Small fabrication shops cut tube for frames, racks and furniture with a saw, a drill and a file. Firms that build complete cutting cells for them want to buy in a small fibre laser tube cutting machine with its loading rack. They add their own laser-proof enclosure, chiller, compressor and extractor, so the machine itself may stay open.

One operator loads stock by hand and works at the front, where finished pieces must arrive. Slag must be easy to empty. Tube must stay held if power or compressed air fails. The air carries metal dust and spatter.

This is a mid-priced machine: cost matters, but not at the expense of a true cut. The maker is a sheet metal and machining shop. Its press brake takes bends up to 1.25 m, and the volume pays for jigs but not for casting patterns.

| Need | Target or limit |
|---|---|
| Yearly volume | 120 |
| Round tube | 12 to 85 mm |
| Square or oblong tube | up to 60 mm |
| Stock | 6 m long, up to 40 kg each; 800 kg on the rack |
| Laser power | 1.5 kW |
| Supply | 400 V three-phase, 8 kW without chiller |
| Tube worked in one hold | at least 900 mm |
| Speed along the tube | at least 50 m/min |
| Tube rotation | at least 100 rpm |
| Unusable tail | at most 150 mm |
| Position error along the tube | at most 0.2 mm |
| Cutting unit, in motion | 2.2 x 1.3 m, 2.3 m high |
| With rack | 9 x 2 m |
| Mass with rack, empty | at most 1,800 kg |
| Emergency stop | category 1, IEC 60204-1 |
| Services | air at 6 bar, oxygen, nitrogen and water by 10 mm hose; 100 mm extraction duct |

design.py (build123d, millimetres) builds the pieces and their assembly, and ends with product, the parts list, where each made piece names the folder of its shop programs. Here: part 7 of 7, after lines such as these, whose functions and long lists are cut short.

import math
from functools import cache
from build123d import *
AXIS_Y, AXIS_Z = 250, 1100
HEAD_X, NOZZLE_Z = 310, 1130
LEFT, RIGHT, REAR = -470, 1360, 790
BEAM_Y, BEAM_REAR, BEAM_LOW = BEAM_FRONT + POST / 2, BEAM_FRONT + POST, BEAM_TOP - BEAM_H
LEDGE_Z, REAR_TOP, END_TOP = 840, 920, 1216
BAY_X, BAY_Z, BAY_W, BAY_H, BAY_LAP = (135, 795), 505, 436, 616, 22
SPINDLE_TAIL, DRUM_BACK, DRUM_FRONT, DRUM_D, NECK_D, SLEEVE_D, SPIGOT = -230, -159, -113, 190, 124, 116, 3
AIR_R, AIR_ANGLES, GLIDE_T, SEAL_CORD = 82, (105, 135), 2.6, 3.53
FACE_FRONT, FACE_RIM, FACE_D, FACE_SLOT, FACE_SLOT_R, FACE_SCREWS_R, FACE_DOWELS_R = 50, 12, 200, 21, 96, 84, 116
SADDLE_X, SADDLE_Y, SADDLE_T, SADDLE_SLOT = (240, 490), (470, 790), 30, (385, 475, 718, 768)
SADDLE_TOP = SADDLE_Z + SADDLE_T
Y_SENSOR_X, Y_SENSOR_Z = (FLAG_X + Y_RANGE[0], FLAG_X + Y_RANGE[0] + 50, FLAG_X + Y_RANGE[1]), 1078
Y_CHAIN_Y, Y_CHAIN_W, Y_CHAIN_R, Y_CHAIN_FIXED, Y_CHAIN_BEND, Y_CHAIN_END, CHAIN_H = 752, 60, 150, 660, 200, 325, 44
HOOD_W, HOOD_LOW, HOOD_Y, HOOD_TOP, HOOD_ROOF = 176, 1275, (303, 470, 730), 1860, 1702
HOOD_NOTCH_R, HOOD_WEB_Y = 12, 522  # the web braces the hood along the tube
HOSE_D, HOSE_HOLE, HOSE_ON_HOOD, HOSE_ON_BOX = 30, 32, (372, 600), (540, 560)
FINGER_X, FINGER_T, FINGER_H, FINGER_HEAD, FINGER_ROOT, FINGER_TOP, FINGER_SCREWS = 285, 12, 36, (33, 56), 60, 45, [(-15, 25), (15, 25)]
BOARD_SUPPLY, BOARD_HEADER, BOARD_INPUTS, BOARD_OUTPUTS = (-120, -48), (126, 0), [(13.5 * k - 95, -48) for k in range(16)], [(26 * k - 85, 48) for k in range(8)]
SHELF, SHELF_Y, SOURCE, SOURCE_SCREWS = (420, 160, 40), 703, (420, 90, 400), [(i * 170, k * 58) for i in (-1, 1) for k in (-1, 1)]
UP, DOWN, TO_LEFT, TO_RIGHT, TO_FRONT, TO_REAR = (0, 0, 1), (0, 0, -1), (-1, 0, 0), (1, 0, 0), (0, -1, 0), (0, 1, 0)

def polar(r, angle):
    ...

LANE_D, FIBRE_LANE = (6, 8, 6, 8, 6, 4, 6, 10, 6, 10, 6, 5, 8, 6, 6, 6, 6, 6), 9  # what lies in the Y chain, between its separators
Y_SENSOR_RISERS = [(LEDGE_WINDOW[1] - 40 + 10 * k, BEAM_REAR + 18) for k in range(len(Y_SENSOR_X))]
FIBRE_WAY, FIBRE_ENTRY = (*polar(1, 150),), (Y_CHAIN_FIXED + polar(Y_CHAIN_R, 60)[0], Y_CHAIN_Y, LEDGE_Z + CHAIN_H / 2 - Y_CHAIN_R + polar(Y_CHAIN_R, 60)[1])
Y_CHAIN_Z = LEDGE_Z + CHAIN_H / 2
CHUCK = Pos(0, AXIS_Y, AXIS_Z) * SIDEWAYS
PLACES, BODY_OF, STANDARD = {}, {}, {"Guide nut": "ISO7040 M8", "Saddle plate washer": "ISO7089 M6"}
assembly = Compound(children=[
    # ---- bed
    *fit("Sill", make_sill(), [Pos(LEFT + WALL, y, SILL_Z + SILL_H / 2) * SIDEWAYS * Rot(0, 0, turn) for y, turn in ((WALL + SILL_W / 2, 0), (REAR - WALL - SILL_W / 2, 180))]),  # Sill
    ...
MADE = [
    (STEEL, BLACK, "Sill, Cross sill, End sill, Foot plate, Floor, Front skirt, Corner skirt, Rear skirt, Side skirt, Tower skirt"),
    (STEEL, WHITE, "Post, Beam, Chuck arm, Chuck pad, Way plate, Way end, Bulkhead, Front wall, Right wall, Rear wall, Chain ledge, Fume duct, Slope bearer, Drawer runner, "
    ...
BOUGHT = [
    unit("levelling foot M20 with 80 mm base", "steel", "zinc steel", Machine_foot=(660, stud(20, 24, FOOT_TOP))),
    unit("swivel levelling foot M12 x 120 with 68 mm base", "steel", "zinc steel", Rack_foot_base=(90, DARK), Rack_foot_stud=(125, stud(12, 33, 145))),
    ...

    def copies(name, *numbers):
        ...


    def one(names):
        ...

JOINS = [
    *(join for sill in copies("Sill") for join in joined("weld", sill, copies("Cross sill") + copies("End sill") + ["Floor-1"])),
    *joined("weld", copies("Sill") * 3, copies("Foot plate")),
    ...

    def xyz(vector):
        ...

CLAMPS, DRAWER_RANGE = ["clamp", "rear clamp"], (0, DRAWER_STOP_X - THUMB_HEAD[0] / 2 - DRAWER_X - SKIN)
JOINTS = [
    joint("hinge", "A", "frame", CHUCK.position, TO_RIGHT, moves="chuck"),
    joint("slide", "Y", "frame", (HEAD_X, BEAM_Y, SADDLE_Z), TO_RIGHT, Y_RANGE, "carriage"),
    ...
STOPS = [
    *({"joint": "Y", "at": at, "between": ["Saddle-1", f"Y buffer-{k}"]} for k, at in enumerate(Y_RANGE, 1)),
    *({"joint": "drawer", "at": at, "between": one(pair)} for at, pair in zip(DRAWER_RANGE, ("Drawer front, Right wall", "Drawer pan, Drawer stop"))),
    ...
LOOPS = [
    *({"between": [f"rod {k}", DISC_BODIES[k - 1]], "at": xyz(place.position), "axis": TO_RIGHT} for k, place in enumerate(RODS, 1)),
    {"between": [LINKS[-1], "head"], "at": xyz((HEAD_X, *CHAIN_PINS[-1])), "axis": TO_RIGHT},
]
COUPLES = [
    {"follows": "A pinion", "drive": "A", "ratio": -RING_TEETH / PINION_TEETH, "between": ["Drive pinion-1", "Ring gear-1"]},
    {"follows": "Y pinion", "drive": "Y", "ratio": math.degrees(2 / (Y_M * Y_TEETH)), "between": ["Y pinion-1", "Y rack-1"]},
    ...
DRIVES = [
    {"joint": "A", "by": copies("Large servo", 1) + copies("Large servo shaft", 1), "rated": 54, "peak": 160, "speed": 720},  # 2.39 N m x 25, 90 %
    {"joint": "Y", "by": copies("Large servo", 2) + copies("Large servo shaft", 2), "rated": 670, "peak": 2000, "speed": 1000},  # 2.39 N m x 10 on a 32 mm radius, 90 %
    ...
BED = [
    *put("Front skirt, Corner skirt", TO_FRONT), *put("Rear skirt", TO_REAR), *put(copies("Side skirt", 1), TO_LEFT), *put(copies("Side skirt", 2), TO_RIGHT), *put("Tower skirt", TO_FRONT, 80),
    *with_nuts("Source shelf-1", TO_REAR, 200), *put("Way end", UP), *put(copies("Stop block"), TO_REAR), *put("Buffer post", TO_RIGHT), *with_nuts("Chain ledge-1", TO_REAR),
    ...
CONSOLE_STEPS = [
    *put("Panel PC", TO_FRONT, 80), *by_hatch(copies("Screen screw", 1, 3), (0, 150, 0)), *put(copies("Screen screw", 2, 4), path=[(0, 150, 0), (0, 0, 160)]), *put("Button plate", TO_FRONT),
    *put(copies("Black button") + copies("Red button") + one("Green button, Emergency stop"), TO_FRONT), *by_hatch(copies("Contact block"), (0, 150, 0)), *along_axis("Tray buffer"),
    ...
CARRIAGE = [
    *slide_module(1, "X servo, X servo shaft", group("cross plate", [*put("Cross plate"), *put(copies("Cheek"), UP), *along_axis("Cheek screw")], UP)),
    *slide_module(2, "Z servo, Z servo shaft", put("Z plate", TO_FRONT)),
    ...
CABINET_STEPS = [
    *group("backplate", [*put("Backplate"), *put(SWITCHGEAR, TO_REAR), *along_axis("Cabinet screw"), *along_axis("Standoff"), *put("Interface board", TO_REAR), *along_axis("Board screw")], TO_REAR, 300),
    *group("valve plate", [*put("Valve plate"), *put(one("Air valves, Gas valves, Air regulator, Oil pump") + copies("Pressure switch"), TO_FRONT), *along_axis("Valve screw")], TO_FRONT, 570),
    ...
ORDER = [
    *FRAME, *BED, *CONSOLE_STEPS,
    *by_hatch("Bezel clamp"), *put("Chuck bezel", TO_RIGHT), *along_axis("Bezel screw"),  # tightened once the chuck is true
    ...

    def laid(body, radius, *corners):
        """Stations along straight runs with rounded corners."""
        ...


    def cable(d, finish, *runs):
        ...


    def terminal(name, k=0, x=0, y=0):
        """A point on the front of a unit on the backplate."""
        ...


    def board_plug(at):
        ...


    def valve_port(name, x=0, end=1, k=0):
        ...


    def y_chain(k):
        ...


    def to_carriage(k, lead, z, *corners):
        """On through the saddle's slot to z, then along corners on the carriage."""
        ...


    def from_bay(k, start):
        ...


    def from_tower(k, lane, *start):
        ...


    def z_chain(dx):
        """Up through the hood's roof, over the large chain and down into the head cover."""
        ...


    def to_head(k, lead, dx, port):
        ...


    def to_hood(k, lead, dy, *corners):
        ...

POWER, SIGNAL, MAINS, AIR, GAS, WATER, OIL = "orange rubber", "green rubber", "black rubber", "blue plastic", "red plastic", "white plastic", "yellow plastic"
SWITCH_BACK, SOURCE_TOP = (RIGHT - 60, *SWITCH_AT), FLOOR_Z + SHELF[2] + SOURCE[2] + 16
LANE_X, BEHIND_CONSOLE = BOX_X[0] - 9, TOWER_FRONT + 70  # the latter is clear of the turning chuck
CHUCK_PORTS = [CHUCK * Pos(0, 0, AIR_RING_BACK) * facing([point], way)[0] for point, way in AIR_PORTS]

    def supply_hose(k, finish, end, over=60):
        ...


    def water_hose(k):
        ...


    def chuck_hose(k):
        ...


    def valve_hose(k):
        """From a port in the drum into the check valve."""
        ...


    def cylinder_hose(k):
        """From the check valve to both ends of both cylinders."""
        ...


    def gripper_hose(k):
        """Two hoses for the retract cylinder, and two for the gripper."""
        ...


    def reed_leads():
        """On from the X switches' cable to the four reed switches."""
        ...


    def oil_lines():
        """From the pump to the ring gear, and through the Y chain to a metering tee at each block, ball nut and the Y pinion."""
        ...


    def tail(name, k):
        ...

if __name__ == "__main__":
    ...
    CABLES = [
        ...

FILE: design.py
        *(cable(4, "grey rubber", laid("frame", 20, board_plug(BOARD_INPUTS[1 + k]), (BAY_X[0], REAR - 30, BAY_Z - 240), (BAY_X[0] + 100, REAR - 30, LEDGE_Z - 35), (*up, LEDGE_Z - 35),
                                       (*up, LEDGE_Z + 50), (up[0], BEAM_REAR + 4, Y_SENSOR_Z - 50 - 5 * k), (x, BEAM_REAR + 4, Y_SENSOR_Z - 50 - 5 * k), tail("Y sensor", k)))
          for k, (x, up) in enumerate(zip(Y_SENSOR_X, Y_SENSOR_RISERS))),
        cable(6, "grey rubber", to_carriage(0, from_bay(0, board_plug(BOARD_INPUTS[4])), SADDLE_TOP + 8, (LANE_X - 12, SADDLE_SLOT[2] + 10, SADDLE_TOP + 8), tail("Slide sensor", 1))),
        cable(4, "grey rubber", laid("carriage", 12, tail("Slide sensor", 1), *((x, y, SADDLE_TOP + 4) for x, y, z in (tail("Slide sensor", 1), tail("Slide sensor", 0))), tail("Slide sensor", 0))),
        cable(5, "grey rubber", to_hood(11, from_bay(11, board_plug(BOARD_INPUTS[6])), 8, (HOSE_ON_HOOD[0] + 15, HOOD_WEB_Y - 20, HOOD_ROOF - 52), (HOSE_ON_HOOD[0] + 15, HOOD_Y[1] - 20, tail("Slide sensor", 3)[2]), tail("Slide sensor", 3))),
        cable(4, "grey rubber", laid("cross slide", 12, tail("Slide sensor", 3), *((x + 12, y + 12, z) for x, y, z in (tail("Slide sensor", 3), tail("Slide sensor", 2))), tail("Slide sensor", 2))),
        cable(10, "yellow rubber", [["frame", [BAY_X[1] + 15, SHELF_Y + 30, SOURCE_TOP + 12], UP], ["frame", [BAY_X[1] + 15, SHELF_Y + 35, Y_CHAIN_Z - Y_CHAIN_R], UP],
                                    ["frame", xyz(FIBRE_ENTRY), xyz((FIBRE_WAY[0], 0, FIBRE_WAY[1]))]], y_chain(FIBRE_LANE),
              [["carriage", xyz((Y_CHAIN_END - 18 + x, Y_CHAIN_Y + dy, Y_CHAIN_Z + 3 * Y_CHAIN_R + z)), xyz((-z / Y_CHAIN_R, 0, x / Y_CHAIN_R))] for dy, (x, z) in ((-4, polar(Y_CHAIN_R, -45)), (-12, polar(Y_CHAIN_R, 0)))],
              z_chain(0), [["head", [HEAD_X, AXIS_Y, NOZZLE_Z + 460], DOWN]]),  # the fibre
        cable(6, SIGNAL, to_head(6, from_bay(6, terminal("height controller", 0, -12, -40)), -26, (-31, -8))),
        cable(10, GAS, to_head(7, from_tower(7, 13, valve_port("gas valve", 36)), -14, (-31, -26))),
        *(cable(6, WATER, to_head(8 + 2 * k, [(BAY_X[1] - 170 + 30 * k, SHELF_Y, SOURCE_TOP), (BAY_X[1] - 170 + 30 * k, SHELF_Y, SOURCE_TOP + 40)], 14 + 12 * k, (31, -26 + 18 * k))) for k in range(2)),
        *(water_hose(k) for k in range(2)),
        supply_hose(0, AIR, valve_port("air regulator", -15), 18), supply_hose(1, GAS, valve_port("gas valve", -36)), supply_hose(2, GAS, valve_port("gas valve", -18)),
        cable(8, AIR, [["frame", valve_port("air regulator", 15), UP], ["frame", valve_port("air valve", 25, -1), UP]]),
        *(lay(k) for lay, count in ((chuck_hose, 2), (valve_hose, 2), (cylinder_hose, 4), (gripper_hose, 4)) for k in range(count)),
        *reed_leads(), *oil_lines(),
    ]

    product = {
        "name": "Fibre laser tube cutting machine with loading rack",
        "yearly": 120,
        "pieces": {
            **{name: {"folder": name.lower().replace(" ", "_"), "material": material, "finish": finish} for material, finish, names in MADE for name in names.split(", ")},
            **{name: {"bought": size} for name, size in STANDARD.items()},
            **{name: entry for listed in BOUGHT for name, entry in listed.items()},
        },
        "bodies": {body: [copy for name in BODY_OF for copy, on in zip(copies(name), BODY_OF[name]) if on == body] for body in ["frame", *(j["moves"] for j in JOINTS)]},
        "joins": JOINS,
        "joints": JOINTS,
        "stops": STOPS,
        "loops": LOOPS,
        "couples": COUPLES,
        "slings": [[bellows, "frame", "carriage"] for bellows in one("Left bellows, Right bellows")] + [[stay, "frame", "tray"] for stay in copies("Tray stay")],
        "tolerances": {"together": [["Chuck foot", "Chuck upright"]]},
        "drives": DRIVES,
        "tools": [  # chuck and gripper turn and pull a 40 kg tube; most of its weight lies on the rack
            {"on": "Nozzle-1", "at": [HEAD_X, AXIS_Y, NOZZLE_Z], "payload_kg": 0},
            {"on": "Chuck face-1", "at": [FACE_FRONT, AXIS_Y, AXIS_Z], "payload_kg": 40},
            {"on": "Gripper-1", "at": [FINGER_X + FINGER_HEAD[0] / 2, AXIS_Y, AXIS_Z], "payload_kg": 40},
        ],
        "cables": CABLES,
        "order": ORDER,
        "show": [
            {"move": {"Z": 80, "Y": -180}, "seconds": 0.5},
            {"move": {"grip": 39}, "seconds": 0.4},
            {"move": dict.fromkeys(CLAMPS, -20), "seconds": 0.4},
            {"move": {"Y": 500}, "seconds": 1},
            {"move": dict.fromkeys(CLAMPS, 0), "seconds": 0.4},
            {"move": {"grip": 0}, "seconds": 0.4},
            {"move": {"retract": 100, "Y": 380, "X": 4}, "seconds": 0.4},
            {"move": {"Z": -19, "A": 90}, "seconds": 0.4},
            {"move": {"X": -4, "Y": 250}, "seconds": 0.4},
            {"move": {"X": 0, "Y": -180}, "seconds": 0.6},
            {"move": {"A": 450}, "seconds": 0.9, "steady": True},
            {"move": {"Z": 60, "X": 50, "A": 720}, "seconds": 0.5},
            {"move": {"Z": 0, "X": 0, "Y": 0, "retract": 0}, "seconds": 0.5},
        ],
        "carries": [{"on": copies("Stock bar"), "newtons": 7850}],
        "spec": {
            "grams": 1500000,
            "volts": 400,
            "watts": 8000,
            "flows": [{"of": "air", "bar": 6, "in": xyz((port * Pos(0, 0, 17)).position), "out": xyz((CHUCK * Pos(*polar(AIR_R, a), DRUM_FRONT + 17)).position), "bore": 3} for port, a in zip(CHUCK_PORTS, AIR_ANGLES)],
        },
    }
